A company that runs valet car parks at airports needs a robot that fetches and stores ordinary cars without a driver. The owner leaves the car in a handover bay, and the robot picks it up by its tyres, carries it away and sets it down. In store, cars stand side by side in lanes, 0.3 m apart, and are reached only from the open end of the lane. The robot finds its way with a laser that must see over the cars.

Staff must be able to lower a car and tow the robot away when its power fails. Only trained staff enter the hall. The maker is a heavy sheet-metal and machine shop. It builds no steel moulds or press dies, and its mills reach only faces that lie open.

| Need | Target or limit |
|---|---|
| Volume | 40 robots a year |
| Car mass | to 3,000 kg, 60 % on either axle |
| Car length, overhang | to 5.3 m, 1.15 m at each end |
| Wheelbase | 2.3 to 3.0 m |
| Width over tyres, car height | to 1.8 m, 2.0 m |
| Tyre diameter | 600 to 750 mm |
| Ground clearance of car | from 110 mm |
| Tyres raised | at least 80 mm |
| Lane width, robot at work | 6.7 m |
| Robot empty: length, width, height | 5.1 m, 3.2 m, 2.75 m |
| Robot mass | 2,500 kg |
| Speed with car, level floor | 2.5 m/s |
| Floor | 2 % slope at walking pace, 10 mm steps |
| Work between charges | 4 h, driving half the time |
| Charging dock, existing | floor rail 110 mm high, 100 mm wide, 50 A |
| Air | -20 to +40 °C, under a roof |
| Safety | ISO 3691-4 |

The designer's answer:

**What the car asks for**

The heavier axle brings 0.6 × 3,000 = 1,800 kg, or 17.7 kN, and it may be at either end. Both ends of the robot therefore get the same lift. With 110 mm under the car and 10 mm steps in the floor, anything that slides underneath has less than 100 mm of height.

**Getting at a car with 300 mm beside it**

| Choice | Options weighed | Outcome |
|---|---|---|
| Approach | Low carrier driven under the car | Wheels under 100 mm for more than 3 t: loses |
| | Arms along both flanks | An arm with its wheels fills the 300 mm gap: loses |
| | Body beside the car, arms past the bumpers | Chosen |
| Length | Fixed frame | Always 6 m long, over the 5.1 m limit: loses |
| | Two halves on a telescopic beam | Chosen: 5.0 to 6.0 m |
| Lift | Raise the whole robot on its wheels | 57 kN in all: loses |
| | Raise two fork carriages | 38 kN in all: chosen |

The robot is U-shaped in plan. Open, it has 6,000 - 2 × 290 = 5,420 mm between its arms. A 5.3 m car has 60 mm at each end, or 46 mm at the ultrasonic sensors. A wheel at an arm's tip swings up to 55 mm past the arm as it steers, which leaves 5 mm low down. Each axle then lies 1,500 mm from the robot's end.

**Forks that fit under a sill**

Each axle rests on two forks, so a fork carries 8.83 kN. The blade is 66 mm thick and clears the floor by 15, so its top is at 81 mm. A 30 degree bevel faces the tyre. The tip lies 2,750 mm from the robot's back. A car 40 mm clear of the body ends at about 2,630, so both tyres lie on the blade.

The blade is a hollow weldment in S355. Two 20 mm webs turn up into a 20 mm shank on a 55 mm radius, and a heel plate closes them to a box. I estimate 225 to 240 MPa at the heel and 44 mm of sag at the far tyre; both must be tested. Truck forks are proved at three times their load, here up to 3 × 240 = 720 MPa, and S355 yields at about 350. The heel needs a stronger steel and thicker webs, worked out with its welds' fatigue, and may weigh more; with 24 mm between it and the skirt, it can't be made deep enough instead.

A 600 mm tyre touches the bevel's lower edge, 60 mm above the floor, at 37 degrees, and pushes the forks apart with about 8.83 × tan 37° = 6.7 kN. A Tr30 × 6 screw has a lead angle of 4 degrees and locks itself, so the motor needn't hold this force. Each fork rides on four size 45 roller blocks. With the moments that stiff blocks take up, I estimate 150 kN on the worst one, against 209 static. That factor of 1.4 doesn't yet count the jolts of a 10 mm step, which have to be worked out before release.

**Lifting from one side**

A carriage with two forks weighs about 460 kg, so a lift needs 17.7 + 4.5 = 22 kN. The drive gives 30 kN: 3.2 N m × 20 × 2π / 0.01 m, at 75 % efficiency. The ball screw hangs between trunnions, so it is only pulled while wall and carriage bend.

The load hangs well in front of the wall and twists the body. Wall, floor and partition therefore form a closed torsion box that leads the twist into the arm.

**A beam between two halves**

Each half has wheels only near its outer end, so the beam carries bending. With the car it is 16.3 kN × 2.81 m - 17.7 kN × 1.5 m = 19 kN m, and the robot's own weight adds about 14. The 400 × 100 × 5 tube has a section modulus of 442 cm³, which gives about 75 MPa.

At full stretch 800 mm of beam stays in each half, and all four roller blocks remain on their rails. A belt clamped to both halves keeps the beam central. Its motor drives the halves apart and together.

**Wheels that enter a lane sideways**

All four wheel units steer through 360 degrees. Each is a twin with two 320 mm tyres, rated 1,800 kg each. A unit at an arm's tip stands under at most about 16 kN: 1,800 kg × 1,526 / 2,110 = 1,300 kg of a car that stands 130 mm off the body, and about 350 kg of robot.

On one solid axle, steering at a standstill would need about 0.7 × 16 kN × 83 mm = 930 N m, more than the drive's 850 N m peak. With tyres free to roll opposite ways it needs about 0.7 × 16 kN × 94 / 4 mm = 260 N m, against 580 rated. Driven twins therefore have a differential, and the others have separate axles.

The traction motor stands on the steering axis and drives down through a splined sleeve, so no cable turns with the wheel. Its 14 N m through 18:1 gives about 225 N m, or 2.8 kN for both driven units. With 2 % rolling resistance, a 2 % slope needs 5,860 kg × 9.81 × 0.04 = 2.3 kN.

**Pieces and how 40 a year are made**

| Pieces | Material | Process | What it asks of the shape |
|---|---|---|---|
| Frame, arms, forks | S355 | Laser, fold, weld | Flat plates, plug welds where a box closes |
| Uprights, rail pads | S355 | Saw; mill after welding | Seats in the open, one datum shoulder |
| Block carriers | S355 | Mill loose, bed in epoxy | Bosses that reach through the wall |
| Lift and spindle blocks | S355 | Mill | Bores reached from outside |
| Axles, steering gears | 42CrMo4 | Turn, hob, harden or grind | Round blanks |
| Hoods, corner and front covers | ABS | Vacuum-form, rout | Even wall, draw in one direction |
| Gear cases | PA12 | Print | No tool |
| Panels, hatches, beam and belt guards | Aluminium 5052 | Laser, fold | Flat patterns |

ABS moves more than steel. The front cover's farthest screw lies 1,235 mm from its fixed one, which makes 1,235 × 78×10⁻⁶ × 40 K = 3.9 mm. Its slot allows 4.1, which leaves too little for the holes' tolerance. The hood's pegs move 2.2 mm along it and 1.4 across, 2.6 in all, but have only 2.25. So slots and peg holes must grow.

Motors, gearboxes, rails, bearings, screws, belt, batteries, drives and sensors are bought.

**Power and cables**

Each half has a heated 48 V, 105 Ah battery, its own drives and a controller. The link between the controllers runs through the beam, with an energy chain at each end. Fork cables reach the carriage in a loop. The charging brushes hang to 100 mm above the floor, so the dock's rail presses them in by 10 mm. No tyre or scanner lies in that lane.

**Assembly and service**

1. Weld the frames and forks, mill the open rail seats, and paint.
2. Fit the mast, then the wheel units from below and the lift drives.
3. Slide the finished beam into both halves. Bed the block carriers once it runs true, then ream and pin them. Close each end window with two guards, one pushed in from the forks' side and one from above.
4. Hang the carriages; fit fork rails and forks.
5. Fit electrics, batteries and covers.

With the back panel off, the battery rolls out. The lift blocks' screws lie under the fork rails, so those rails come off before a carriage does. I accept that for a shallow carriage.

**Check against the brief**

| Target | Verdict |
|---|---|
| 40 a year | Met: no steel moulds or press dies |
| 3,000 kg, 60 % on one axle | Lift met, 30 kN against 22; fork strength missed at three times the load, and to be tested |
| Car 5.3 m, overhang 1.15 m | Met while driving in, 46 mm clear; steering with 5 mm beside the tip wheels to be tested |
| Wheelbase 2.3 to 3.0 m | Met: with these overhangs the robot is 5.3 to 6.0 m long |
| 1.8 m over tyres, cars 0.3 m apart | Met: the tyres end at 2,630 mm, the blade at 2,750 and the arms at 2,850, 80 short of the next car. A narrower car must stand farther from the body |
| Car height 2.0 m | Met: the laser stands above 2.29 m |
| Tyres 600 to 750 mm | Met: forks open to 1,095 mm |
| Ground clearance 110 mm | Met, 81 mm |
| Tyres raised 80 mm | To be tested: 150 - 44 = 106 mm at the far tyre |
| Lane 6.7 m | Met, 6.05 m over the arm scanners, 6.11 m while the tip wheels steer |
| 5.1 × 3.2 × 2.75 m | Met, 5.01 × 2.86 × 2.46 m; 5.07 m long while the tip wheels steer. Safety edges between the halves add nothing to this |
| Mass 2,500 kg | Missed: about 2,860 kg |
| 2.5 m/s | Met on the level: 3,250 rpm / 18 gives 3.0 m/s, and 1.15 kN × 2.5 m/s = 2.9 kW of 4.4 |
| 2 % slope, 10 mm steps | Slope met, 2.3 kN of 2.8. Step to be tested: on the way into a lane two units meet it together and need about 2 × 0.37 × 16 = 12 kN, but both drives give 7 kN at peak, so it takes a run-up |
| 4 h | Missed at full load in frost, otherwise to be tested: driving alone takes up to 2 h × 2.9 kW / 0.8 = 7.3 of 10 kWh, and in frost the heaters take about 2 × 0.173 kW × 4 h = 1.4 kWh of the rest. The 24 V devices take up to 2 × 24 V × 7 A × 4 h = 1.3 kWh more, which leaves nothing for lifts and steering: work at full load in frost needs larger batteries |
| Dock | Met, but its one rail charges one half at a time |
| -20 to +40 °C | Hoods and front covers not met along their length until slots and peg holes grow; their movement across the slots, up to 1.3 mm, and corner covers and tip caps, which have no slots, to be tested. Charging in frost met: LiFePO4 cells must not be charged below 0 °C, so a 300 W heater in each battery keeps them at 5 °C, where the case loses about 0.69 m² × 10 W/m²K × 25 K = 173 W. Scanners, drives and controllers have no temperature rating yet and must be ordered for -20 °C |
| Lower and tow without power | To be tested: lifts, steering and traction release by hand, but the forks do not, and must be drawn out along the tyres |
| ISO 3691-4 | Missed: scanners and four stop buttons are fitted, and guards close the end windows to 8 mm round the beam, but the gap between the halves and the forks have no guards or safety edges. Beside the beam's rails and under its belt the guards leave up to 19 mm, where a finger still fits; whether it can be caught there is to be tested. The halves stop 360 mm apart: closing to 4 mm would crush a hand, and the 5.1 m don't ask for it. That spares a head, which needs 300 mm, but not a trunk, which needs 500. So safety edges must line the halves' facing ends; their depth, from the distance in which the halves stop, and their wiring have to be worked out, and so has the guarding of the forks. The controllers must still be programmed to let forks and lifts move only while scanners find nobody near them; whether those fitted see past the tyres, and past forks that rise through their plane, is to be tested |

The excess mass lies in the forks, carriages and rails, which I kept stiff for the overhung load. Can the buyer take 2,860 kg, and what stronger heels and guards add?

**Open gap, weak heels**

The model that follows has neither the stronger heels nor the safety edges and the forks' guarding yet. They hold up its release, and so do the larger slots and peg holes and the sum for the jolts on the forks' blocks.

design.py (build123d, millimetres) builds the pieces and their assembly, and ends with product, the parts list, where each made piece names the folder of its shop programs. Its other words: bodies: what moves as one, the first standing still; joins: how the copies of a body hold; joints: a tree, each at 0 in the pose drawn; stops: copies that meet at the end of a range; couples: gears, screws, belts and cables; rolls: how it runs on the floor; order: each copy with the way it comes from, and how far; show: about six seconds of the product at work; along: threaded on before the wire is fixed; bends: pressed aside as the other moves; carries: the load of its use; yearly: how many are made in a year; spec: the ratings, loads, sizes and flows of such a product; drives: what moves each axis; tools: tool points with their payload; harnesses: wires and cables with their ends, holds and runs, cut to length. Part 1 of 6:

FILE: design.py
"""Side-loading car parking robot: two body halves on a telescopic beam, two lifts, four forks, four steered twin wheels."""

import functools
import math
from collections import defaultdict, namedtuple

from build123d import *


# x runs along the arms, y along the body. Sizes are those of the front half, which carries the mast; the rear half is its mirror image.

# ---- Pose and travels
HALF = 2300
GAP, GAP_MIN, GAP_MAX = 1050, 360, 1400  # closed no further than the empty robot's length asks, so that a head isn't crushed between the halves
LENGTH = 2 * HALF + GAP
LIFTED, LIFT_STROKE = 120, 150
CAR_AXLE_Y = {"front": 1330, "rear": 1620}  # from each half's own end
TYRE_GAP = 350  # between a closed pair of forks
FORK_TRAVEL = {"outer": (775, 1320), "inner": (1620, 2130)}  # closed on their buffers, the two forks' blocks stay 9 apart

# ---- Arm and corner tower
ARM_W, SIDE_T, SKIN_T, SKIN_R = 290, 6, 5, 10
DECK_Z, DECK_X, DECK_R, SILL_Z = 880, 14, 125, 318
KNEE_X, ARM_SLOPE, BROW_X, NOSE_X = 500, 11, 2570, 2850
TOWER_Y, TOWER_BACK_X, TOWER_CORNER = 520, 5, 150
CORNER_WHEEL, TIP_WHEEL = (290, 225), (2400, ARM_W / 2)
ARCH_R, ARCH_Z, CHIN_Z = 205, 140, 125
ARCH_TRIM_W, ARCH_TRIM_T = 14, 2
EDGE_BREAK = 0.3  # ground at 45 degrees on the cut edges that a hand meets, before welding and painting; they are drawn square


def arm_z(x):
    return DECK_Z - (x - KNEE_X) * math.tan(math.radians(ARM_SLOPE))


def grid(us, vs):
    return [(u, v) for u in us for v in vs]


def square(du, dv, at=(0, 0)):
    return grid((at[0] - du / 2, at[0] + du / 2), (at[1] - dv / 2, at[1] + dv / 2))


def circle(pcd, count, start=0):
    return [(pcd / 2 * math.cos(a), pcd / 2 * math.sin(a)) for a in (math.radians(start + 360 * k / count) for k in range(count))]


def row(middle, pitch, count):
    return [middle + pitch * (k - (count - 1) / 2) for k in range(count)]


def about(at, points, angle=0):
    c, s = math.cos(math.radians(angle)), math.sin(math.radians(angle))
    return [(at[0] + u * c - v * s, at[1] + u * s + v * c) for u, v in points]


ARM_TOP = [(DECK_X, DECK_Z), (KNEE_X, DECK_Z), (BROW_X, arm_z(BROW_X)), (NOSE_X, 350), (NOSE_X, 285)]
ARM_CHIN = [(2805, 268), (2755, CHIN_Z, 10)]
ARM_BELLY = [(945, SILL_Z), (972, 488), (1350, 488), (2035, 355), (2110, CHIN_Z)]
BELLY_LAND = 6  # the sides stand this far past the bottom plate, for the weld
BELLY_TAB = (1450, 465)
REFLECTOR_AT, REFLECTOR = (898, 330), (76, 18, 4)
TOW_EAR, TOW_HOLE, SHACKLE_HOLE = [(235, SILL_Z), (235, 258, 8), (275, 258, 20), (430, SILL_Z)], (266, 287), 26
CAP_WINDOW = (2075, 2470, 170)  # from x, to x, width
Hatch = namedtuple("Hatch", "at w h lock screw")
HATCHES = {"Root": Hatch((655, 748), 296, 170, (-106, 0), (136, 0)), "Tip": Hatch((1890, 540), 220, 110, (-36, 0), (98, 0))}
HATCH_GAP, HATCH_LIP, HATCH_FRAME_T = 2, 20, 6
MOUNT_PLATES = [((1032, 560), 0), ((1680, 552), -ARM_SLOPE)]
MOUNT_PLATE, MOUNT_PLATE_T, MOUNT_HOLES = 130, 10, grid((-45, 45), (-45, 0, 45))
PORT_AT, PORT_D, PORT_T, PORT_HOLES = (550, 405), 125, 4, circle(100, 4, 45)
SONARS, SONAR, SONAR_HOLES = [(918, 677), (2630, 385)], (76, 56, 14), [(-29, 0), (29, 0)]
SEAT_Z, SEAT_T, SEAT_WINDOW = 410, 12, (-220, 95, 220)
TIP_SEAT = (-260, 190)
TIP_EYE_X, TIP_EYE_Z, EYE_R = 2380, 545, 32  # with the wall's two ears, a half's three crane points
CONDUIT_X, CONDUIT_Z, CONDUIT_D, CONDUIT_T = (820, 1800), 540, 50, 2
ROOT_LAND, ROOT_R, ROOT_RIB_X, STRAP_T = 30, 185, (300, 392), 8
TOWER_BACK_TOP, TOWER_WINDOW, DECK_RAIL = 855, (230, 550, 450, 800, 90), (10, 30)
DECK_STOP, STOP_HOLE = (178, 107), 22.3  # IEC 60947-5-1 button hole
PIN_D, PIN_L, PIN_SEAT, PIN_HOLE = 12, 24, 11.97, 12.2  # ISO 8734; two locate the mast, and two each wheel unit

# ---- Body frame
FLOOR_Z, FLOOR_X, SHEET_T, SHEET_R = 170, 78, 3, 6
WALL_X, WALL_T = 475, 10
WALL_FACE, FRAME_TOP = WALL_X + WALL_T, DECK_Z - SKIN_T
END_Y, END_T = HALF - 15, 12
PARTITION_X, PARTITION_T, BACK_X, FRONT_X = 272, 4, 12, 775
BACK_RAIL, BACK_RAIL_Z, POST, TUBE_T = (30, 60), 670, 30, 3
PANEL_Z, SKIRT_Z, SKIRT_TOP, SKIRT_T = 335, 245, 770, 6
WALL_WINDOWS = [(1780, 755, 1920, 835, 20), (1090, 260, 1240, 520, 20), (60, 440, 260, 800, 50), (800, 470, 960, 720, 20)]
WALL_EYE_Z = 897
PARTITION_WINDOW = (1130, 180, 1320, 250)
WALL_CABLE_WAY, PARTITION_CABLE_WAY = (548, 795, 622, 848), (550, 790, 612, 845)
DOUBLER, DECK_TONGUE, KNEE_L = (TOWER_Y, 330, 660, 862), (200, 590), 120  # lead the body's twist into the arm
BULKHEAD_WINDOW = (70, 440, 255, 800)
END_WINDOW = [(279, 225, 25), (WALL_X + 1, 220, 40), (WALL_X + 1, 790, 50), (279, 765, 40)]
BAY_WINDOWS = [[(100, 235, 30), (240, 235, 40), (240, 680, 20), (70, 680, 20), (70, 360, 30)], [(70, 705, 15), (240, 705, 15), (240, 862, 20), (70, 785, 20)]]
TIE_TAB = (30, 30, 3)
ROOF_WINDOW, ROOF_FRAME = (291, 1275, 385, 1620), (282, 1240, 470, 1655)  # motor or idler of the length drive lifts out here

# ---- Profile rails, sizes after ISO 12090-1
Guide = namedtuple("Guide", "w h waist pitch screw head sink height gap block_w block_l steel_l holes thread deep")
RAIL45 = Guide(45, 38, 33, 105, 12, 20, 17, 70, 9.5, 86, 139, 97, 60, 10, 17)
RAIL45_LOW = RAIL45._replace(pitch=52.5, height=60, deep=15)  # the forks' guides: low blocks, and rails with the close hole pitch
BUFFER_D, BUFFER_H = 24, 25
DOWEL_D, DOWEL_L, DOWEL_SEAT, DOWEL_DEPTH, DOWEL_PILOT = 10, 28, 9.98, 14, 8  # ISO 8735
# The seats of the rails lie in the open and are milled and drilled after welding; each rail is pushed against one datum shoulder
SHOULDER = (5, 5)
# No mill reaches into a frame's box or behind a fork: there the blocks' seats are milled as loose pieces, and a bed of steel-filled epoxy takes up the weld distortion
CARRIER, CARRIER_BOSS, CARRIER_BED, BOSS_GAP, FORK_BED = (480, 90, 18), (86, 15), 2, 5, 1
CARRIER_SCREWS = grid((-220, -60, 60, 220), (-28, 28))

# ---- Telescopic beam and its belt; both pulleys stay 700 or more inside the halves
BEAM_L, BEAM_W, BEAM_H, BEAM_T, BEAM_R, BEAM_Z = 3000, 100, 400, 5, 10, 440
PAD_W, PAD_T, BEAM_RAIL_L, BEAM_RAIL_HOLES = RAIL45.w, 15, 2940, 28
CARRIER_X = WALL_FACE + CARRIER_BED
PAD_L, PAD_X = BEAM_RAIL_L / 2, CARRIER_X - CARRIER_BOSS[1] - RAIL45.height
BEAM_X, BEAM_TOP, BEAM_END = PAD_X - PAD_T - BEAM_W / 2, BEAM_Z + BEAM_H / 2, (LENGTH - BEAM_L) / 2
BEAM_RAIL_Z, BEAM_BLOCK_Y = row(BEAM_Z, 300, 2), (1600, 2110)
BEAM_STOP, LUG_T, LUG_W, BEAM_LUG_L = (1830, 380), 15, 50, 68
BEAM_SPAN = [(GAP_MIN - GAP) / 2, (GAP_MAX - GAP) / 2]
BEAM_LUG_Y = [BEAM_STOP[0] + end + math.copysign((LUG_T + BUFFER_D) / 2, end) for end in BEAM_SPAN]
PULLEY_Y, PULLEY_D, BELT_W, BELT_T, BELT_Z = BEAM_END + 100, 60, 36, 3, 680
BELT_PITCH, PULLEY_TEETH = 8, 24  # 8M profile; belt, pulleys and clamps are drawn without their teeth
BELT_PLATE, BELT_PLATE_HOLES, BEAM_MOTOR_HOLE = (86, 180, 15), square(40, 156), 86
IDLER_PLATE_L, IDLER_HUB_L = 210, 48
IDLER_WASHER = (8.4, 21, 4)  # DIN 7349
JACK_LUG, JACK_Z, JACK_GAP, JACK_SCREW_L = (30, 20, 12), 9, 13, 35
CLAMP_Y, CLAMP_W, CLAMP_T = 1850, 80, 20
JAW_L, JAW_H, JAW_T, CLAMP_PLATE_T = 160, 64, 16, 8  # ten teeth hold each cut end of the belt
CLAMP_Z = BELT_Z + BELT_W / 2 + 20
CHAIN, CHAIN_R, CHAIN_PITCH, CHAIN_X, CHAIN_BEND_Y = (30, 22, 1.5), 95, 30, BEAM_X - 7, 942
CHAIN_ENDS, CHAIN_HOLES, CHAIN_EAR_T, GLIDE_Y = (1045, BEAM_END - 30), grid((-20, 20), (13,)), 6, (660, 1070)
CHAIN_Z = FLOOR_Z + SHEET_T + BACK_RAIL[0]  # its underside, on the glide bar
TOW_Z, TOW_HOLES, TOW_TIE = CHAIN_Z + 2 * CHAIN_R + CHAIN[1] + CHAIN[2], grid((-23, 23), (0,)), 48

# ---- Wheel unit, about its steering axis
WHEEL_D, TYRE_W, TYRE_X, RIM_D = 320, 94, 36, 250
AXLE_Z = WHEEL_D / 2
LEG_T, LEG_R, LEG_TOP, LEG_NECK, LEG_BORE = 64, 108, 330, 140, 170
LEG_SCREWS, FLANGE_SCREWS, WHEEL_BOLTS = square(34, 76), circle(192, 6, 30), circle(108, 5)
LEG_FIXTURE_HOLES = grid((105,), (-60, 60))
FLANGE_D, FLANGE_T, FLANGE_END = 212, 10, 85
HUB_D, HUB_T, HUB_PILOT, WEB_X, WEB_T, AXLE_END = 140, 14, 70, 100, 14, 117
SHIM_T = 0.5  # picked to suit: under the flanges for bearing play and backlash, at the cartridge's ends for the pinion's depth
WHEEL_WASHER = (13, 24, 2.5)  # ISO 7089
# A bevel differential shares drive and brake equally between a driven twin's wheels, and lets them roll opposite ways when the pair steers.
CASE_D, CASE_X, CASE_END, CASE_ROOM, CROSS_PIN_D = 96, 26, 44, 76, 14
SIDE_TEETH, PLANET_TEETH, DIFFERENTIAL_MODULE, SIDE_HUB_D = 16, 10, 4, 44
AXLE_TEETH, AXLE_MODULE, AXLE_SPLINE_X, AXLE_NECK_D, JOURNAL_X = 30, 1, (9, 22.5), 27, 42  # the axle's involute spline, and the hob's run-out behind it
Clip = namedtuple("Clip", "groove t slot edge")  # DIN 471 and DIN 472
SPINDLE_CLIP, AXLE_CLIP, BORE_CLIP = Clip(19, 1.2, 1.3, 24.2), Clip(52, 2, 2.15, 62), Clip(103.5, 3, 3.15, 87)
SPLINE, SPLINE_PLAY, SLEEVE_D, SLEEVE_Z = (21, 25, 5), 0.2, 40, (344, 399)  # ISO 14, six teeth; the sleeve floats between gearbox and pinion
MODULE, TURNTABLE_TEETH, PINION_TEETH, GEAR_Z, GEAR_W, BACKLASH = 3, 84, 22, 339, 25, 0.2
PINION_W, PINION_HUB_D, END_WASHER = GEAR_W + 2, 56, (45, 6)
STEER_X = -MODULE * (TURNTABLE_TEETH + PINION_TEETH) / 2
SLEW_Z, SLEW_BORE, SLEW_D, SLEW_H, SLEW_PITCH, SLEW_SINK = 365, 115, 240, 28, 178, 8.6
SLEW_INNER, SLEW_OUTER = circle(139, 12, 15), circle(217, 12)
TURNTABLE_H, TURNTABLE_SINK, TURNTABLE_HUB_D = 39, 9, 170
GEAR_GAP, GEAR_CASE_T, GEAR_CASE_Z, GEAR_COVER_T, NIPPLE_AT = 2, 4, 331, 2, (-114, 70)
GEAR_CASE_HOLE = 5.8  # ISO 273 coarse, for the scatter of a large print
GEAR_CASE_SCREWS = [p for p in circle(274, 8, 22.5) if p[0] > -100] + about((STEER_X, 0), circle(92, 3)[1:])
MODULE_X, MODULE_W, MODULE_T, MODULE_SCREWS = (-245, 175), 270, 25, grid((-220, 152), (-85, 85))
MODULE_FIXTURE_HOLES, MODULE_PINS = grid((-170, 120), (-105, 105)), grid((-232, 152), (0,))
CARTRIDGE_D, CARTRIDGE_Z, CARTRIDGE_PILOT, INPUT_WAY, BEVEL_RATIO = 50, 252, 4, 44, 4.5
Bearing = namedtuple("Bearing", "bore d width cup")  # ISO 355, ISO 15 and ISO 12240-1
B32914, B31306, B32004 = Bearing(70, 100, 20, 16), Bearing(30, 72, 20.75, 14), Bearing(20, 42, 15, 12)
B3211, B6004, GE20 = Bearing(55, 100, 33.3, 33.3), Bearing(20, 42, 12, 12), Bearing(20, 35, 16, 12)
FLANGE_X = LEG_T / 2 + SHIM_T
WHEEL_BEARING_X = CASE_X + B32914.width + BORE_CLIP.t
AXLE_SHOULDER = WHEEL_BEARING_X + B3211.width
PILOT_PLAY, SLIP, PUSH, PRESS, BAND_PRESS = 0.12, 0.06, 0.02, 0.04, 0.45  # on the diameter: spigots, slip fits, keyed push fits, pressed rings, tyre bands

# ---- Servo gearmotors: flange face on z = 0, shaft down
Motor = namedtuple("Motor", "flange flange_t pcd screw pilot pilot_l gear_d gear_l size length shaft shaft_l key socket_d socket_z")
TRACTION = Motor(160, 14, 185, 10, 110, 8, 150, 100, 140, 400, SPLINE[1], 37, None, 12, 350)
STEER = Motor(115, 12, 130, 8, 80, 12, 110, 110, 80, 240, 32, 70, 10, 23, 145)
LIFT = Motor(100, 12, 115, 8, 80, 8, 96, 95, 80, 260, 22, 48, 6, 23, 220)
FORK = Motor(80, 10, 90, 6, 70, 10, 76, 85, 72, 235, 19, 50, 6, 23, 195)
BELT = Motor(80, 14, 70, 6, 55, 17, 80, 90, 60, 220, 22, 60, 6, 17, 200)  # its flange is round and tapped
SOCKET_L, RELEASE_L, KEY_L = 14, 28, {STEER: 50, LIFT: 22, FORK: 22, BELT: 36}

# ---- Lift and carriage, drawn lowered
UPRIGHT_H, LIFT_RAIL_Y, LIFT_RAIL_Z, LIFT_RAIL_L, LIFT_RAIL_HOLES = 40, (680, 2200), 490, 640, 6
CARRIAGE_X = WALL_FACE + UPRIGHT_H + RAIL45.height
CARRIAGE_T, CARRIAGE_Y, CARRIAGE_Z = 15, (600, 2280), (180, 655)
CARRIAGE_FACE = CARRIAGE_X + CARRIAGE_T
FRONT_LAND, BACK_LAND, BACK_LAND_W = 3, 2, 10  # what milling leaves of the plate along its welded edges
LIFT_BLOCK_SINK = 10  # the heads of the lift blocks' screws lie flush, under the edges of the forks' rails
CARRIAGE_FIXTURE_Y, CARRIAGE_FIXTURE_Z = row(1440, 400, 4), (205, 620)
CARRIAGE_WINDOWS = [(820, 300, 1330, 530), (1600, 300, 2120, 530)]
CARRIAGE_TIE = (780, 412)
UPPER_RIB_T, UPPER_RIB_W, LOWER_RIB_T, LOWER_RIB_W = 15, 132, 20, 60
LOWER_RIB_BACK = [(0, 700, 8), (-40, 700, 8), (-83, 400), (-83, 120, 60), (-105, 50, 60)]  # behind the plate, and from the ball screw
LIFT_X, LIFT_Y, LIFT_SCREW_D, LIFT_LEAD = 540, 1440, 40, 10
LIFT_NUT_Z, LIFT_NUT_D, LIFT_NUT_FLANGE = 209, 63, 14  # DIN 69051-5
LIFT_NUT_HOLES = [p for p in circle(78, 8) if abs(p[1]) > 1]
# Thrust block and nut bracket each swing on two trunnions, so that the ball screw is only pulled, however wall and carriage bend.
# Their axes lie along y; they rock by about 1 degree, and are drawn as fixed
THRUST_Z, THRUST_BLOCK, THRUST_SPAN, THRUST_PIN_Z = 450, (98, 140, 70), 65, 45
NUT_BRACKET, NUT_PIN_Z = (80, THRUST_BLOCK[1], THRUST_Z - LIFT_STROKE - LIFT_NUT_Z), 37  # it meets the thrust block as the upper stop
TRUNNION_L, CHEEK_T, CHEEK_DEPTH, CHEEK_SCREWS = 40, 24, 40, row(120, 55, 3)
TRUNNION_SPAN = THRUST_BLOCK[1] + GE20.width - GE20.cup + CHEEK_T  # between the middles of two cheeks, or of two lugs
NUT_LUG_H, NUT_LUG_SCREWS, NUT_LUG_DOWEL = 104, row(0, 68, 2), 9
LEDGE, LEDGE_GAP, REST_Y = (30, 24, 20), 4, row(LIFT_Y, 560, 2)
LEDGE_X = WALL_FACE + LEDGE[1] / 2
LANTERN_H, LIFT_LOCK_NUT = 110, (30, 49, 20)
LIFT_THREAD_END = THRUST_SPAN + LIFT_LOCK_NUT[2] + 2
FORK_RAIL_Z, FORK_RAIL_Y, FORK_RAIL_L, FORK_RAIL_HOLES = (240, 585), 1450, 1660, 31
SPINDLE_MID, SPINDLE_PITCH, SPINDLE_RISE, SPINDLE_D, SPINDLE_LEAD = 412, 100, 27, 30, 6
SPINDLE_Z = dict(zip(FORK_TRAVEL, row(SPINDLE_MID, SPINDLE_PITCH, 2)))
SPINDLE_X, SPINDLE_Y = CARRIAGE_FACE + SPINDLE_RISE, (725, 2205)
BLOCK_H, BLOCK_W, HEAD_BLOCK_L, TAIL_BLOCK_L, BLOCK_SCREWS = 53, 200, 45, 24, (-87, 0, 87)
MOTOR_PLATE, MOTOR_PLATE_SCREWS = (88, 254, 15), (-118, -102, 102, 118)
NUT_BLOCK, NUT_BLOCK_HOLES, FORK_NUT_D, FORK_NUT_FLANGE, FORK_NUT_HOLES = (54, 110, 50), square(86, 26), 42, 12, square(24, 52)
FORK_STOP_DROP = 49

# ---- Fork, about the middle of its shank's back, tyre side toward +y
SHANK_SINK, SHANK_SEAT_GAP = 5, 2  # the blocks' seats are milled into the back; the lower seat's upper wall is a ledge that stands on its two blocks
SHANK_X = CARRIAGE_FACE + RAIL45_LOW.height + FORK_BED - SHANK_SINK
FORK_L, FORK_W, FORK_Z, FORK_H, FORK_T, FORK_BEVEL, FORK_R = 2750 - SHANK_X, 260, 15, 66, 6, 30, 14
FORK_TAPER_L, FORK_TAPER_W, FORK_CREST = 500, 120, 94
FORK_EDGE_HOLES, FORK_EDGE_HOLE = grid(row(0, 34, 14), (0,)), 12
SHANK_WAIST = (188, 300, 530, 20)  # between the seats: width, from z, to z, radius
SHANK_T, SHANK_TOP, WEB_Y, FORK_WEB_T, WEB_DEPTH, WEB_KNEE_Z, HEEL_R = 20, 628, 76, 20, 55, 500, 55
WEB_L, WEB_SIDE = {"Long": FORK_L - 20, "Short": 800}, {"Long": 1, "Short": -1}
HEEL_PLATE_T, HEEL_PLATE_TOP, HEEL_PORT, PLUG_SLOT, PLUG_PITCH = 20, 460, 18, (50, 10), 130
HEEL_THROAT, HEEL_HORN_W, HEEL_LEG_GAP, HEEL_PLUG_SLOT = (52, 300, 25), 12, 30, (45, 10)  # the throat's width, height and radius

# ---- Mast
MAST_Y, MAST_W, MAST_TOP, MAST_CHAMFER, MAST_FOOT_T, MAST_TOP_T = 365, 140, 2290, 25, 10, 6
MAST_BACK = [(78, DECK_Z), (278, MAST_TOP)]
MAST_FRONT = [(450, DECK_Z), (305, 1080), (372, 2165), (468, 2205), (475, 2370)]
MAST_LEAN = math.degrees(math.atan2(MAST_BACK[1][0] - MAST_BACK[0][0], MAST_TOP - DECK_Z))
MAST_SCREWS, MAST_PINS, MAST_CABLE_WAY = grid(row(245, 125, 3), row(MAST_Y, 90, 2)), grid((120, 370), (MAST_Y,)), (180, MAST_Y)
MAST_STRIP, MAST_SLOT, MAST_STRIP_AT, MAST_GUARD_T = (76, 780, 6), (60, 710, 12), {"back": 795, "front": 620}, 20
MAST_STRIP_HOLES, MAST_STRIP_HOLE = grid((0,), row(0, 750, 2)), 6
LASER_X, LASER_HOLES = 400, square(100, 100)
RADIO_X, RADIO_Z, RADIO, RADIO_HOLES, RADIO_SCREWS = 228, 2235, (120, 115, 40), square(104, 60), square(50, 56, (340, 2235))
RADIO_CABLE_WAY = 1210
AERIAL_L, AERIAL_PITCH, RADIO_SOCKETS = 100, 66, row(0, 44, 2)
BEACON_X, BEACON_HOLES = 420, grid((0,), (-42, 42))

# ---- Covers, these are vacuum-formed
COVER_T, COVER_R, CORNER_T = 4, 30, 5
COVER_SLEEVE = (6.2, 7.8, COVER_T)  # takes a screw's preload off the plastic
COVER_SLOT, COVER_WASHER = (16, 8), (6.4, 18, 1.6)  # hood and front cover are each fixed at one screw, and slide under ISO 7093 washers as they warm and cool
CORNER_ROWS = [(300, 135, 0), (535, 115, 0), (560, 140, 0), (776, 140, 0), (801, 115, 0), (856, 115, 0), (866, 116, 1), (874, 118, 3), (890, 126, 10)]  # z, corner radius, set-back
CORNER_TRIM = [(-400, 320), (-400, 892), (197, 892), (311, 716, 30), (184, 376, 10), (260, 346, 4), (255, 320)]  # seen along the diagonal
CORNER_Z, CORNER_END = 332, TOWER_Y - 1
RUBBING_H, RUBBING_R, RUBBING_END = 22, 132, 350
LAMP_Z, LAMP_H, LAMP_T, LAMP_R = 744, 52, 3, 140
CORNER_SIDE_SCREWS, CORNER_BACK_SCREWS = [(200, 360), (200, 835)], grid((190, 490), (360, 835))
HOOD_Z, HOOD_EDGE_Z, HOOD_SEAM_X, COVER_END = 940, 690, 484, HALF - 2
HOOD = [(-2, 620), (14, 855), (58, 914), (300, HOOD_Z), (560, HOOD_Z), (590, 620)]
HOOD_SCREWS = grid((330,), (620, 2200)) + grid((460,), (1225, 1675))
HOOD_LATCHES, LATCH = grid((460,), (790, 2110)), (110, 50, 20)
HOOD_FOOT_Y, HOOD_FOOT_W, PEG_D, PEG_L, PEG_HOLE = (900, 1920), 40, 10, 12, 14.5
FRONT_HIGH = [(400, 200), (400, 949), (670, 922), (FRONT_X, 850), (FRONT_X, 235)]
FRONT_LOW = [(400, 200), (400, 909), (690, 862), (FRONT_X, 808), (FRONT_X, 235)]
FRONT_STEP_Y, FRONT_EDGE_Z = 800, 290
FRONT_BOSS, FRONT_BOSS_H = [(345, 335), (345, 650), (1560, 650), (1370, 335)], 12
FRONT_SCREWS = grid((ARM_W + POST / 2, END_Y - POST / 2), (450, 740))
SKIRT_SCREWS = grid(row(1290, 500, 4), (308,))
HOOD_FIXED, FRONT_FIXED = HOOD_SCREWS[2], SKIRT_SCREWS[2]
PANEL_T = 2
PANEL = [(BACK_X, HOOD_EDGE_Z - 1), (BACK_X, PANEL_Z), (FLOOR_X - 4, FLOOR_Z + 5)]
PANEL_SCREWS = grid(row(1405, 540, 4), (BACK_RAIL_Z,)) + grid((TOWER_Y + POST / 2, END_Y - POST / 2), (380, 540))
PANEL_SONAR, PANEL_VENT, PANEL_VENT_SLANT, HOOD_GRIP = (990, 440), (775, 410), 35, (1530, 735)
PANEL_SLOT = (1065, 348, 1180, 360, 4)
PANEL_CONTROLS = {"Start button": (1390, 618), "Key switch": (1790, 478)}
CAP_X, CAP_L, CAP_W, CAP_T, CAP_R = 2285, 570, 270, 3, 25
CAP = [(-295, -40), (-190, 98), (172, 152), (290, -40)]  # along the arm's slope
CAP_SIDE, CAP_SCREWS, CAP_STOP = [(-128, -40), (-92, 200), (92, 200), (128, -40)], square(548, 248), -130

# ---- Sensors
SCANNER_W, SCANNER_H, SCANNER_HOLES = 150, 185, square(100, 50, (0, 45))
ARM_SCANNER, NOSE_SCANNER, BACK_SCANNER = (818, 50, 285), (2745, ARM_W / 2, 190), (60, 1050, FLOOR_Z)  # the nose scanner looks out under the chin, across the forks' bay
HANGER_W, HANGER_HOLES = 80, square(200, 50, (0, 45))
SMALL_SCANNER_W, SMALL_SCANNER_H, SMALL_SCANNER_HOLES = 110, 130, square(130, 24, (0, 50))
GROMMET_HOLE, GROMMET_BORE = 30, 24  # passes an M12 plug
ARM_GROMMET, FLOOR_GROMMET = (ARM_SCANNER[0], 245), (230, BACK_SCANNER[1])

# ---- Electrics on the partition: y from, y to, z from, z to, depth
UNITS = {"Servo drive": (900, 1200, 740, 860, 170), "Traction inverter": (900, 1200, 610, 720, 170), "Controller": (900, 1200, 470, 590, 170), "Power unit": (1560, 1900, 600, 860, 170)}
EAR, EAR_T = 18, 3
BOARD, BOARD_AT, BOARD_HOLES, BOARD_RISE = (180, 110, 1.6), (1050, 360), grid((-84, 0, 84), (-49, 49)), 12
TRAY_W, TRAY_L, TRAY_H, TRAY_LIP, TRAY_Z = 192, 800, 80, 22, 195
BATTERY, BATTERY_AT, BATTERY_SCREWS, BATTERY_FOOT = (170, 700, 260), (PARTITION_X - TRAY_W / 2, 1810), square(110, 736), (146, 770, 5)
SLIDE, SLIDE_AT, SLIDE_HOLES = (210, 35, 34), (165, 255), grid(row(10, 70, 3), (0,))
TRAY_SCREWS = grid(row(BATTERY_AT[1], 750, 2), (TRAY_Z + 31,))  # lock the tray in
# To charge, the robot steers all wheels across and backs along -x over the dock's contact rail, which is 110 high and 100 wide; no tyre or scanner lies in that lane
CHARGER_AT, CHARGER, CHARGER_HOLES, CHARGER_SOCKET_Z = (175, 1280), (160, 90, 70), square(136, 66), 22
PENDANT_AT, PENDANT_NECK = (70, 835), 16  # in the wall, behind the root hatch

RIVET_NUT = {5: (7, 9.8, 5.5), 6: (9, 11.2, 6.5), 8: (11, 15.4, 8)}  # thread: hole, length once set, threaded length
NUT_HOLE = {d: sizes[0] for d, sizes in RIVET_NUT.items()}
SUNK_HOLE, SUNK_HEAD = {10: 10.5, 12: 13.5}, {10: 22.4, 12: 26.9}  # ISO 10642
COUNTERBORE = {8: (15, 9), 10: (18, 11)}  # DIN 974-1: diameter, depth
CLEAR = {3: 3.4, 4: 4.5, 5: 5.5, 6: 6.6, 8: 9, 10: 11, 12: 13.5}
PITCH = {3: 0.5, 4: 0.7, 5: 0.8, 6: 1, 8: 1.25, 10: 1.5, 12: 1.75, 16: 2}
X, Y, Z = Vector(1, 0, 0), Vector(0, 1, 0), Vector(0, 0, 1)
ON, UNDER = (Align.CENTER, Align.CENTER, Align.MIN), (Align.CENTER, Align.CENTER, Align.MAX)


# ======== Sketch and feature helpers


def outline(points, plane=Plane.XY):
    """A closed sketch through (u, v) or (u, v, corner radius)."""
    turn = sum(a[0] * b[1] - a[1] * b[0] for a, b in zip(points, [*points[1:], points[0]]))
    with BuildSketch() as sketch:
        Polygon(*[p[:2] for p in points[:: 1 if turn > 0 else -1]], align=None)
        for u, v, radius in (p for p in points if len(p) > 2):
            fillet(sketch.vertices().sort_by_distance((u, v, 0))[0], radius)
    return plane * sketch.sketch


def window(u0, v0, u1, v1, radius=0):
    return [(u, v, radius) if radius else (u, v) for u, v in ((u0, v0), (u1, v0), (u1, v1), (u0, v1))]


def centred(w, h, radius=0):
    return window(-w / 2, -h / 2, w / 2, h / 2, radius)


def shifted(path, by):
    """The path moved to its right-hand side."""
    normals = [Vector(b[1] - a[1], a[0] - b[0]).normalized() for a, b in zip(path, path[1:])]
    mitres = [(m + n) / (1 + m.dot(n)) for m, n in zip([normals[0], *normals], [*normals, normals[-1]])]
    return [(p[0] + by * m.X, p[1] + by * m.Y) for p, m in zip(path, mitres)]


def rounded(path, right, left):
    """The path with one radius at its right turns and another at its left turns."""
    turns = [(b[0] - a[0]) * (c[1] - b[1]) - (b[1] - a[1]) * (c[0] - b[0]) for a, b, c in zip(path, path[1:], path[2:])]
    return [path[0], *((*p, left if turn > 0 else right) for p, turn in zip(path[1:], turns)), path[-1]]


def folded(path, t, r, plane=Plane.XZ):
    """The section of a folded sheet that lies to the right of the path."""
    return outline(rounded(path, r + t, r) + rounded(shifted(path, t), r, r + t)[::-1], plane)


def across(y):
    """The plane of (x, z) sketches at this y; it faces -y."""
    return Plane.XZ.offset(-y)


def plate(points, t):
    extrude(outline(points), t / 2, both=True)


def cut_out(points, plane=Plane.XY, reach=30):
    extrude(outline(points, plane), reach, both=True, mode=Mode.SUBTRACT)


def holes(points, d, plane=Plane.XY, depth=None):
    """Holes into the plane's face: right through, or blind."""
    with Locations(*[plane.location * Pos(u, v) for u, v in points]):
        if depth:
            Cylinder(d / 2, depth, align=UNDER, mode=Mode.SUBTRACT)
        else:
            Hole(d / 2)


def seats(points, d, plane, depth, lead=0.8):
    """Bores with a lead-in chamfer."""
    holes(points, d, plane, depth)
    with Locations(*[plane.location * Pos(u, v) for u, v in points]):
        Cone(d / 2, d / 2 + lead, lead, align=UNDER, mode=Mode.SUBTRACT)


def top(z):
    return Plane.XY.offset(z)


def underside(z):
    return Plane((0, 0, z), X, -Z)


def turned(profile):
    """Revolves (diameter, z) corners about z."""
    revolve(outline([(d / 2, *rest) for d, *rest in profile], Plane.XZ), Axis.Z)


def disc(d, z0, z1, at=(0, 0), mode=Mode.ADD):
    with Locations((*at, z0)):
        Cylinder(d / 2, z1 - z0, align=ON, mode=mode)


def block(x0, y0, z0, x1, y1, z1, mode=Mode.ADD):
    with Locations((x0, y0, z0)):
        Box(x1 - x0, y1 - y0, z1 - z0, align=Align.MIN, mode=mode)


def stub(d, at, way, length, mode=Mode.ADD):
    with Locations(Plane(at, z_dir=way)):
        Cylinder(d / 2, length, align=ON, mode=mode)


def key(shaft, width, z0, z1):
    block(0, -width / 2, z0, keyway_top(shaft, width) - 0.3, width / 2, z1)


def keyway_top(shaft, width):
    return shaft / 2 + min(0.4 * width, 3) + 0.3


def keyway(shaft, width, z0, z1):
    block(0, -width / 2, z0, keyway_top(shaft, width), width / 2, z1, Mode.SUBTRACT)


def gear(teeth, module=MODULE, backlash=BACKLASH, spare=0):
    """An involute spur gear, 20 degrees, with a tooth on +x. spare: the room round a spline in its hole."""
    pitch, angle = module * teeth / 2, math.radians(20)
    base, root, tip = pitch * math.cos(angle), pitch - 1.25 * module + spare, pitch + module + spare
    start = max(base, root)
    radii = [start, 0.6 * start + 0.4 * tip, tip]

    def flank(r, tooth, side):
        roll = math.acos(min(base / r, 1))
        half = (math.pi * module / 2 - backlash) / (2 * pitch) + math.tan(angle) - angle - math.tan(roll) + roll
        a = 2 * math.pi * tooth / teeth + side * half
        return r * math.cos(a), r * math.sin(a)

    edges = []
    for k in range(teeth):
        for side in (-1, 1):
            edges.append(Edge.make_three_point_arc(*[flank(r, k, side) for r in radii]))
            if root < base:
                edges.append(Edge.make_line(flank(root, k, side), flank(base, k, side)))
        edges += [Edge.make_line(flank(tip, k, -1), flank(tip, k, 1)), Edge.make_line(flank(root, k, 1), flank(root, k + 1, -1))]
    return Face(Wire.combine(edges)[0])


def block_holes(guide, centres):
    return [p for at in centres for p in square(guide.holes, guide.holes, at)]


def counterbores(points, d, plane):
    holes(points, CLEAR[d], plane)
    holes(points, COUNTERBORE[d][0], plane, COUNTERBORE[d][1])


def ear(u, foot, hole):
    """The outline of a lifting ear on a level edge, toward -u."""
    return [(u + 1.8 * EYE_R, foot, 15), (u + 0.8 * EYE_R, hole + EYE_R, 25), (u - 0.8 * EYE_R, hole + EYE_R, 25), (u - 1.8 * EYE_R, foot, 15)]


# ======== Half frame: one MAG weldment with its arm

SIDE_M5 = [p for at in SONARS for p in about(at, SONAR_HOLES, -ARM_SLOPE)]
SIDE_M6 = about(PORT_AT, PORT_HOLES) + [p for at, angle in MOUNT_PLATES for p in about(at, MOUNT_HOLES, angle)]
BLOCK_DOWELS = grid(row(0, RAIL45.holes, 2), (0,))
CARRIER_SEATS = [(z - BEAM_Z, 0) for z in BEAM_RAIL_Z]
CARRIER_DOWELS = [p for at in CARRIER_SEATS for p in about(at, BLOCK_DOWELS, 90)]
BOSS_WINDOW = (CARRIER_BOSS[0] + 2 * BOSS_GAP, CARRIER[1] + 2 * BOSS_GAP, 8)
TRUNNION_Y = row(LIFT_Y, TRUNNION_SPAN, 2)
WALL_CHEEK_HOLES = grid(TRUNNION_Y, [THRUST_Z + THRUST_PIN_Z + v for v in CHEEK_SCREWS])
TOWER_CHAMFER = [(TOWER_BACK_X + SIDE_T, TOWER_CORNER), (TOWER_CORNER, SIDE_T)]
WALL_CLAMP_HOLES = grid(row(CLAMP_Y, 56, 2), (CLAMP_Z + CLAMP_T / 2,))
BELLY_Z = SILL_Z + BELLY_LAND
SKIRT_X = FRONT_X - COVER_T - SKIRT_T
FRONT_POST_Y = sorted({y for y, z in FRONT_SCREWS})
SKIRT_BOLTS = grid(FRONT_POST_Y, (SKIRT_Z + 22,))
BACK_SCANNER_HOLES = about(BACK_SCANNER, SMALL_SCANNER_HOLES, -90)


def arm_side(root_x):
    belly = rounded([(root_x, SILL_Z), *ARM_BELLY], 10, 15)
    plate([(root_x, FRAME_TOP), *rounded(shifted(ARM_TOP, SKIN_T), SKIN_R, SKIN_R)[1:], *ARM_CHIN, *belly[::-1]], SIDE_T)
    holes([(TIP_WHEEL[0], ARCH_Z)], 2 * ARCH_R)


def hatch_plane(hatch):
    return Plane(Pos(*hatch.at) * Rot(0, 0, -ARM_SLOPE))


def make_outer_side():
    with BuildPart() as part:
        arm_side(TOWER_CORNER)
        plate([(*p, 4) for p in about(BELLY_TAB, centred(40, 36), -ARM_SLOPE)], SIDE_T)
        for hatch in HATCHES.values():
            cut_out(centred(hatch.w, hatch.h, 8), hatch_plane(hatch))
        holes([PORT_AT], 76)
        holes(SONARS, 22)
        holes(SIDE_M5 + CORNER_SIDE_SCREWS, 5)
        holes(SIDE_M6, 6)
    return part.part


def make_inner_side():
    with BuildPart() as part:
        arm_side(WALL_FACE)
        holes(SONARS[:1], 22)
        holes(about(SONARS[0], SONAR_HOLES, -ARM_SLOPE), 5)
    return part.part


def make_arm_top(with_mast=True):
    """Under the front cover it sweeps round into the wall, so that the arm's root has no corner."""
    with BuildPart() as part:
        extrude(folded(ARM_TOP, SKIN_T, SKIN_R), -DECK_TONGUE[1])
        plan = [(DECK_X, 0, DECK_R), (NOSE_X + 1, 0), (NOSE_X + 1, DECK_TONGUE[1]), (*DECK_TONGUE, 20), (DECK_TONGUE[0], TOWER_Y, 20), (DECK_X, TOWER_Y)]
        extrude(outline(plan), DECK_Z + 1, mode=Mode.INTERSECT)
        slope = Plane((KNEE_X, ARM_W / 2, DECK_Z)).rotated((0, ARM_SLOPE, 0))
        cut_out(window(ROOT_LAND, ARM_W / 2, NOSE_X, HALF, ROOT_R), slope, DECK_Z)
        start, end = ((x - KNEE_X) / math.cos(math.radians(ARM_SLOPE)) for x in CAP_WINDOW[:2])
        cut_out(window(start, -CAP_WINDOW[2] / 2, end, CAP_WINDOW[2] / 2, 20), slope)
        holes(CAP_SCREWS, 5, Plane(CAP_PLACE), SKIN_T)
        holes([DECK_STOP], STOP_HOLE, top(DECK_Z), SKIN_T)
        if with_mast:
            holes(MAST_SCREWS, CLEAR[10], top(DECK_Z), SKIN_T)
            holes(MAST_PINS, PIN_HOLE, top(DECK_Z), SKIN_T)
            holes([MAST_CABLE_WAY], 60, top(DECK_Z), SKIN_T)
    return part.part


def make_arm_bottom():
    path = shifted([(WALL_FACE, SILL_Z), *ARM_BELLY], -BELLY_LAND - SKIN_T)
    with BuildPart() as part:
        extrude(folded(path, SKIN_T, SKIN_R, across(SIDE_T)), 2 * SIDE_T - ARM_W)
        holes(about(ARM_SCANNER, HANGER_HOLES), 5, top(BELLY_Z + SKIN_T), SKIN_T)
        holes([ARM_GROMMET], GROMMET_HOLE, top(BELLY_Z + SKIN_T), SKIN_T)
    return part.part


def make_wall():
    ears = [p for y in LIFT_RAIL_Y[::-1] for p in ear(y, FRAME_TOP, WALL_EYE_Z)]
    with BuildPart() as part:
        plate([(SIDE_T, SILL_Z), (450, SILL_Z, 30), (TOWER_Y - 20, FLOOR_Z), (END_Y, FLOOR_Z), (END_Y, FRAME_TOP), *ears, (SIDE_T, FRAME_TOP)], WALL_T)
        for corners in [*WALL_WINDOWS, (*WALL_CABLE_WAY, 20)]:
            cut_out(window(*corners))
        for at in grid(BEAM_BLOCK_Y, BEAM_RAIL_Z):
            cut_out(centred(*BOSS_WINDOW), Plane((*at, 0), Y, Z))
        holes(WALL_CHEEK_HOLES + [p for y in BEAM_BLOCK_Y for p in about((y, BEAM_Z), CARRIER_SCREWS, 90)], 8)
        holes([PENDANT_AT], PENDANT_NECK + 0.5)
        holes([BEAM_STOP], 50)  # passes the beam's buffer
        holes(WALL_CLAMP_HOLES, CLEAR[8])
        holes(grid(LIFT_RAIL_Y, (WALL_EYE_Z,)), SHACKLE_HOLE)
    return part.part


def make_block_carrier():
    """Its two bosses reach through the wall and seat two of the beam's blocks; its bedded face is z = 0."""
    length, h = CARRIER_BOSS
    with BuildPart() as part:
        Box(*CARRIER, align=ON)
        with Locations(*CARRIER_SEATS):
            Box(length, CARRIER[1], h, align=UNDER)
        counterbores(block_holes(RAIL45, CARRIER_SEATS), RAIL45.thread, top(CARRIER[2]))
        counterbores(CARRIER_SCREWS, 8, top(CARRIER[2]))
        holes(CARRIER_DOWELS, DOWEL_SEAT)
    return part.part


def make_carrier_bed():
    """Injected between carrier and wall once the beam runs true; round the bosses it takes the blocks' load in shear."""
    with BuildPart() as part:
        Box(CARRIER[0], BOSS_WINDOW[1], CARRIER_BED, align=UNDER)
        for at in CARRIER_SEATS:
            extrude(outline(centred(*BOSS_WINDOW), Plane((*at, -CARRIER_BED))), -WALL_T)
        with Locations(*CARRIER_SEATS):
            Box(CARRIER_BOSS[0], CARRIER[1], CARRIER_BOSS[1], align=UNDER, mode=Mode.SUBTRACT)
        holes(CARRIER_SCREWS, CLEAR[8])
    return part.part


def make_ledge():
    """Its jack screw levels one cheek of the lift drive and bears its load, so that the cheek's screws carry no shear."""
    with BuildPart() as part:
        Box(*LEDGE, align=UNDER)
        holes([(0, 0)], 12)
    return part.part


def make_carriage_rest():
    """The lift's lower stop; the wall's face is x = 0, and the lower rib lands on y = 0."""
    with BuildPart() as part:
        plate([(0, -30), (35, -30, 10), (55, -15, 5), (55, 0), (22, 0, 4), (22, 70, 10), (0, 90)], LUG_T)
    return part.part


def make_root_rib():
    """Backs the inner side behind the wall, from the seat up to the deck."""
    tip, edge = ROOT_RIB_X
    with BuildPart() as part:
        plate([(WALL_X, SEAT_Z + SEAT_T), (WALL_X, FRAME_TOP), (tip, FRAME_TOP), (tip, FRAME_TOP - 10), (edge, FRAME_TOP - 50, 30), (edge, SEAT_Z + SEAT_T)], SIDE_T)
    return part.part


def make_belly_strap():
    """Carries the pull of the arm's bottom on along the inner side, past the step in its belly."""
    with BuildPart() as part:
        plate([(-190, 0), (-190, -10), (-10, -80, 40), (70, -80, 40), (250, -10), (250, 0)], STRAP_T)
    return part.part


def make_tip_eye():
    """Stands across the arm; its ear rises into the tip cap, and the nose's cables pass its window."""
    seat, shoulder, inside = SEAT_Z + SEAT_T, TIP_EYE_Z - 42, ARM_W - SIDE_T
    with BuildPart() as part:
        plate([(SIDE_T, seat), (inside, seat), (inside, shoulder), *ear(ARM_W / 2, shoulder, TIP_EYE_Z), (SIDE_T, shoulder)], SEAT_T)
        holes([(ARM_W / 2, TIP_EYE_Z)], SHACKLE_HOLE)
        cut_out(window(inside - 62, seat + 12, inside - 14, seat + 54, 15))
    return part.part


def make_conduit():
    """Leads the arm's cables from one hatch to the other."""
    return ring(CONDUIT_D - 2 * CONDUIT_T, CONDUIT_D, 0, CONDUIT_X[1] - CONDUIT_X[0])


def make_conduit_bush():
    """The conduit's end is z = 0."""
    bore = CONDUIT_D - 2 * CONDUIT_T
    with BuildPart() as part:
        turned([(bore - 4, -14), (bore - 1, -14), (bore + 0.6, -11), (bore + 0.6, 0), (CONDUIT_D - 1, 0), (CONDUIT_D - 1, 3, 1), (bore - 4, 3, 2)])
    return part.part


def make_knee():
    """Carries the tower's seat on into the arm, clear of the port."""
    with BuildPart() as part:
        plate([(0, SIDE_T), (20, SIDE_T), (KNEE_L, 120, 40), (KNEE_L, ARM_W - SIDE_T), (0, ARM_W - SIDE_T)], SEAT_T)
    return part.part


def make_bulkhead():
    back = TOWER_BACK_X + SIDE_T
    with BuildPart() as part:
        plate([(FLOOR_X, FLOOR_Z), (WALL_X, FLOOR_Z), (WALL_X, FRAME_TOP), (back, FRAME_TOP), (back, SILL_Z)], SIDE_T)
        cut_out(window(*BULKHEAD_WINDOW, 30))
    return part.part


UNDER_HOOD = [(34, 845), (70, 894)]
# Two guards close the end window round the beam, its rails and its belt
GUARD_T, GUARD_PLAY, GUARD_X, GUARD_Z = 3, 8, (262, 512), (195, 812)
GUARD_SILL, GUARD_SEAM = BEAM_Z - BEAM_H / 2 - GUARD_PLAY, BEAM_TOP + GUARD_PLAY
BEAM_FLANK, RAIL_CREST, RAIL_ROOM = BEAM_X + BEAM_W / 2 + GUARD_PLAY, PAD_X + RAIL45.h + GUARD_PLAY, PAD_W / 2 + SHOULDER[0] + GUARD_PLAY
BELT_ROOM, BELT_CREST = BELT_T / 2 + GUARD_PLAY, BELT_Z + BELT_W / 2 + GUARD_PLAY
BEAM_GUARD = [(GUARD_X[1], GUARD_Z[0]), (GUARD_X[0], GUARD_Z[0]), (GUARD_X[0], GUARD_SILL), (BEAM_FLANK, GUARD_SILL),
              *[(x, z + v) for z in BEAM_RAIL_Z for x, v in ((BEAM_FLANK, -RAIL_ROOM), (RAIL_CREST, -RAIL_ROOM), (RAIL_CREST, RAIL_ROOM), (BEAM_FLANK, RAIL_ROOM))],
              (BEAM_FLANK, GUARD_SEAM - 2), (GUARD_X[1], GUARD_SEAM - 2)]
BELT_GUARD = [(GUARD_X[0], GUARD_SEAM),
              *[(BEAM_X + side * (PULLEY_D + BELT_T) / 2 + u, z) for side in (-1, 1) for u, z in ((-BELT_ROOM, GUARD_SEAM), (-BELT_ROOM, BELT_CREST), (BELT_ROOM, BELT_CREST), (BELT_ROOM, GUARD_SEAM))],
              (GUARD_X[1], GUARD_SEAM), (GUARD_X[1], GUARD_Z[1]), (GUARD_X[0], GUARD_Z[1])]
BEAM_GUARD_SCREWS, BELT_GUARD_SCREWS = [(300, 207), (498, 207), (498, 440), (498, 630)], [(300, 798), (498, 798), (498, 664)]


def make_end_plate():
    with BuildPart() as part:
        crown = [(BACK_X, HOOD_EDGE_Z - 10), (26, HOOD_EDGE_Z - 10), *UNDER_HOOD, (300, 920), (WALL_FACE, 920), (660, 902), (754, 838), (754, SKIRT_Z), (580, SKIRT_Z)]
        plate([(WALL_FACE + 20, FLOOR_Z), (FLOOR_X, FLOOR_Z), (BACK_X, PANEL_Z + 5), *crown], END_T)
        holes(BEAM_GUARD_SCREWS + BELT_GUARD_SCREWS, 5)
        for corners in (END_WINDOW, *BAY_WINDOWS):
            cut_out(corners)
    return part.part


def make_bay_wall():
    """Closes the electrics' bay behind the end plate's window, and carries one of the battery's slides."""
    floor, back, rail = FLOOR_Z + SHEET_T, BACK_X + 2, BACK_X + BACK_RAIL[0]
    low, high = row(BACK_RAIL_Z, BACK_RAIL[1] + 2, 2)
    with BuildPart() as part:
        plate([(FLOOR_X + 2, floor), (back, PANEL_Z + 5), (back, low), (rail, low), (rail, high), (back, high), *UNDER_HOOD, (PARTITION_X, 917), (PARTITION_X, floor)], SHEET_T)
        holes(about(SLIDE_AT, SLIDE_HOLES), CLEAR[6])
    return part.part


def make_battery_cheek():
    """Carries the other slide, and props the floor."""
    floor, high, tip = FLOOR_Z + SHEET_T, TRAY_Z + TRAY_H + 10, SLIDE_AT[0] - SLIDE[0] / 2
    with BuildPart() as part:
        plate([(FLOOR_X + 2, floor), (tip, SLIDE_AT[1] - 20), (tip, high, 8), (PARTITION_X, high), (PARTITION_X, floor)], SHEET_T)
        holes(about(SLIDE_AT, SLIDE_HOLES), CLEAR[6])
    return part.part


def make_floor():
    with BuildPart() as part:
        plate(window(FLOOR_X, TOWER_Y, WALL_X, END_Y), SHEET_T)
        holes(about(CHARGER_AT, CHARGER_HOLES), NUT_HOLE[5])
        holes([CHARGER_AT], 50)
        holes(about((CHAIN_X, CHAIN_ENDS[0]), CHAIN_HOLES), 14)  # pass the energy chain's screws
        holes(BACK_SCANNER_HOLES, NUT_HOLE[5])
        holes([FLOOR_GROMMET], GROMMET_HOLE)
    return part.part


def unit_holes(name):
    y0, y1, z0, z1, _ = UNITS[name]
    return grid((y0 - EAR / 2, y1 + EAR / 2), (z0 + 14, z1 - 14))

def make_partition():
    """With wall and floor it closes the torsion box round the beam; it carries the electrics."""
    face = Plane.YZ.offset(PARTITION_X + PARTITION_T)
    with BuildPart() as part:
        extrude(folded([(PARTITION_X, FLOOR_Z + SHEET_T), (PARTITION_X, FRAME_TOP), (WALL_X, FRAME_TOP)], PARTITION_T, SHEET_R, across(TOWER_Y)), TOWER_Y - END_Y)
        for corners in (PARTITION_WINDOW, PARTITION_CABLE_WAY):
            cut_out(window(*corners, 15), face, 5)
        holes([p for name in UNITS for p in unit_holes(name)], NUT_HOLE[5], face, PARTITION_T)
        holes(about(BOARD_AT, BOARD_HOLES), 3, face, PARTITION_T)
        holes(TRAY_SCREWS, NUT_HOLE[6], face, PARTITION_T)
        holes(HOOD_SCREWS + HOOD_LATCHES, NUT_HOLE[6], top(FRAME_TOP), PARTITION_T)
        cut_out(window(*ROOF_WINDOW, 10), top(FRAME_TOP), 5)
    return part.part


def make_roof_frame():
    """Leads the torsion box's shear round the window over the length drive."""
    with BuildPart() as part:
        plate(window(*ROOF_FRAME, 15), SIDE_T)
        cut_out(window(*ROOF_WINDOW, 10))
    return part.part


def make_doubler():
    with BuildPart() as part:
        plate(window(*DOUBLER), SHEET_T)
        cut_out(window(*PARTITION_CABLE_WAY, 15))
    return part.part


def make_tower_back():
    """Its ear takes a towing shackle."""
    with BuildPart() as part:
        plate([(TOWER_CORNER, SILL_Z), *TOW_EAR, (TOWER_Y, SILL_Z), (TOWER_Y, TOWER_BACK_TOP), (TOWER_CORNER, TOWER_BACK_TOP)], SIDE_T)
        cut_out(window(*TOWER_WINDOW))
        holes([TOW_HOLE], SHACKLE_HOLE)
        holes(CORNER_BACK_SCREWS, 5)
    return part.part


def make_tower_corner():
    """Joins the outer side to the tower's back, and so closes the tower to a tube; the lamp's plug passes its hole."""
    w = math.dist(*TOWER_CHAMFER)
    with BuildPart() as part:
        plate([(0, SILL_Z), (w, SILL_Z), (w, FRAME_TOP), (12, FRAME_TOP), (0, TOWER_BACK_TOP)], SIDE_T)
        holes([(w / 2, LAMP_Z)], 70)
    return part.part


def make_deck_rail():
    """Joins the tower's back to the deck, inside the corner cover's rounded edge."""
    with BuildPart() as part:
        Box(TOWER_Y - SIDE_T - TOWER_CORNER, *DECK_RAIL, align=UNDER)
    return part.part


def module_seat(at):
    (x0, x1, w), notch = SEAT_WINDOW, STEER.flange / 2 + 3.5
    cut_out(window(at[0] + x0 + 20, at[1] - w / 2, at[0] + x1, at[1] + w / 2, 25))
    cut_out(window(at[0] + x0, at[1] - notch, at[0], at[1] + notch, 8))
    holes(about(at, MODULE_SCREWS), 12)
    holes(about(at, MODULE_PINS), PIN_HOLE)


def make_tower_seat():
    back, end = TOWER_BACK_X + SIDE_T, TOWER_Y - SIDE_T
    with BuildPart() as part:
        plate([*TOWER_CHAMFER, (WALL_X, SIDE_T), (WALL_X, end), (back, end)], SEAT_T)
        module_seat(CORNER_WHEEL)
        holes([p for p in MAST_SCREWS if p[1] > MAST_Y], 22)  # a straight driver reaches the mast's screws
    return part.part


def make_tip_seat():
    with BuildPart() as part:
        plate(window(TIP_SEAT[0], SIDE_T - ARM_W / 2, TIP_SEAT[1], ARM_W / 2 - SIDE_T), SEAT_T)
        module_seat((0, 0))
    return part.part


def make_nose_shelf():
    with BuildPart() as part:
        plate(window(-80, SIDE_T - ARM_W / 2, 30, ARM_W / 2 - SIDE_T), SKIN_T)
        holes(about((0, 0), SMALL_SCANNER_HOLES, 90), 5)
    return part.part


def rail_seat(x0, x1, h):
    """A bar along x, with the datum shoulder at its -y side."""
    block(x0, -PAD_W / 2 - SHOULDER[0], 0, x1, PAD_W / 2, h + SHOULDER[1])
    block(x0, -PAD_W / 2, h, x1, PAD_W / 2, h + SHOULDER[1], Mode.SUBTRACT)


def make_upright():
    with BuildPart() as part:
        rail_seat(FLOOR_Z - LIFT_RAIL_Z, FRAME_TOP - LIFT_RAIL_Z, UPRIGHT_H)
        holes(grid(row(0, RAIL45.pitch, LIFT_RAIL_HOLES), (0,)), 12, top(UPRIGHT_H), 30)
    return part.part


def tube(w, h, t, r, length):
    extrude(outline(centred(w, h, r)), length)
    extrude(outline(centred(w - 2 * t, h - 2 * t, r - t)), length, mode=Mode.SUBTRACT)


def make_back_rail():
    with BuildPart() as part:
        tube(*BACK_RAIL, TUBE_T, 2 * TUBE_T, END_Y - TOWER_Y)
        holes([(0, y - TOWER_Y) for y, z in PANEL_SCREWS if z == BACK_RAIL_Z], NUT_HOLE[5], Plane.YZ.offset(BACK_RAIL[0] / 2), TUBE_T)
        holes([(0, y - TOWER_Y) for y in HOOD_FOOT_Y], PEG_HOLE, Plane.XZ)  # right through, so that the rail serves both halves and drains
    return part.part


GLIDE_HOLES = about((0, CHAIN_ENDS[0] - GLIDE_Y[0]), CHAIN_HOLES)


def make_glide_bar():
    """The energy chain lies on it."""
    with BuildPart() as part:
        tube(*BACK_RAIL, TUBE_T, 2 * TUBE_T, GLIDE_Y[1] - GLIDE_Y[0])
        holes(GLIDE_HOLES, CLEAR[5], Plane.YZ)
    return part.part


def post(z0, z1, levels, thread):
    with BuildPart() as part:
        tube(POST, POST, TUBE_T, 2 * TUBE_T, z1 - z0)
        holes([(0, z - z0) for z in sorted(set(levels))], NUT_HOLE[thread], Plane.YZ.offset(POST / 2), TUBE_T)
    return part.part


def make_back_post():
    return post(PANEL_Z + 10, BACK_RAIL_Z - BACK_RAIL[1] / 2, [z for y, z in PANEL_SCREWS if z != BACK_RAIL_Z], 5)


def make_front_post():
    return post(SKIRT_Z, SKIRT_TOP, [z for y, z in FRONT_SCREWS + SKIRT_BOLTS], 6)


def hatch_frame(hatch):
    w, h = hatch.w / 2, hatch.h / 2
    with BuildPart() as part:
        plate(window(-w - 5, -h - 12, w + 12, h + 4, 6), HATCH_FRAME_T)
        cut_out(window(hatch.lock[0] + 14, 8 - h, w - HATCH_LIP - 2, h - 8, 8))
        holes([hatch.lock], 6)
        holes([hatch.screw], 5)
    return part.part


def make_root_hatch_frame():
    return hatch_frame(HATCHES["Root"])


def make_tip_hatch_frame():
    return hatch_frame(HATCHES["Tip"])


def make_beam_lug():
    with BuildPart() as part:
        plate([(0, -LUG_W / 2), (BEAM_LUG_L, -LUG_W / 2, 8), (BEAM_LUG_L, LUG_W / 2, 8), (0, LUG_W / 2)], LUG_T)
    return part.part


def make_tie_tab():
    """A welded angle with a slot for a cable tie."""
    rise, width, t = TIE_TAB
    with BuildPart() as part:
        extrude(folded([(rise, -t / 2), (0, -t / 2), (0, rise)], t, t), width / 2, both=True)
        cut_out(window(rise - 13, -8, rise - 4, 8, 2))
    return part.part


# ======== Mast

MAST_BACK_PLACE = Pos(MAST_BACK[0][0], MAST_Y, DECK_Z) * Rot(0, MAST_LEAN, 0)
MAST_BACK_FACE = Plane((-MAST_CHAMFER, 0, 0), -Y, -X)
MAST_RISE = Vector(MAST_FRONT[2][0] - MAST_FRONT[1][0], 0, MAST_FRONT[2][1] - MAST_FRONT[1][1]).normalized()
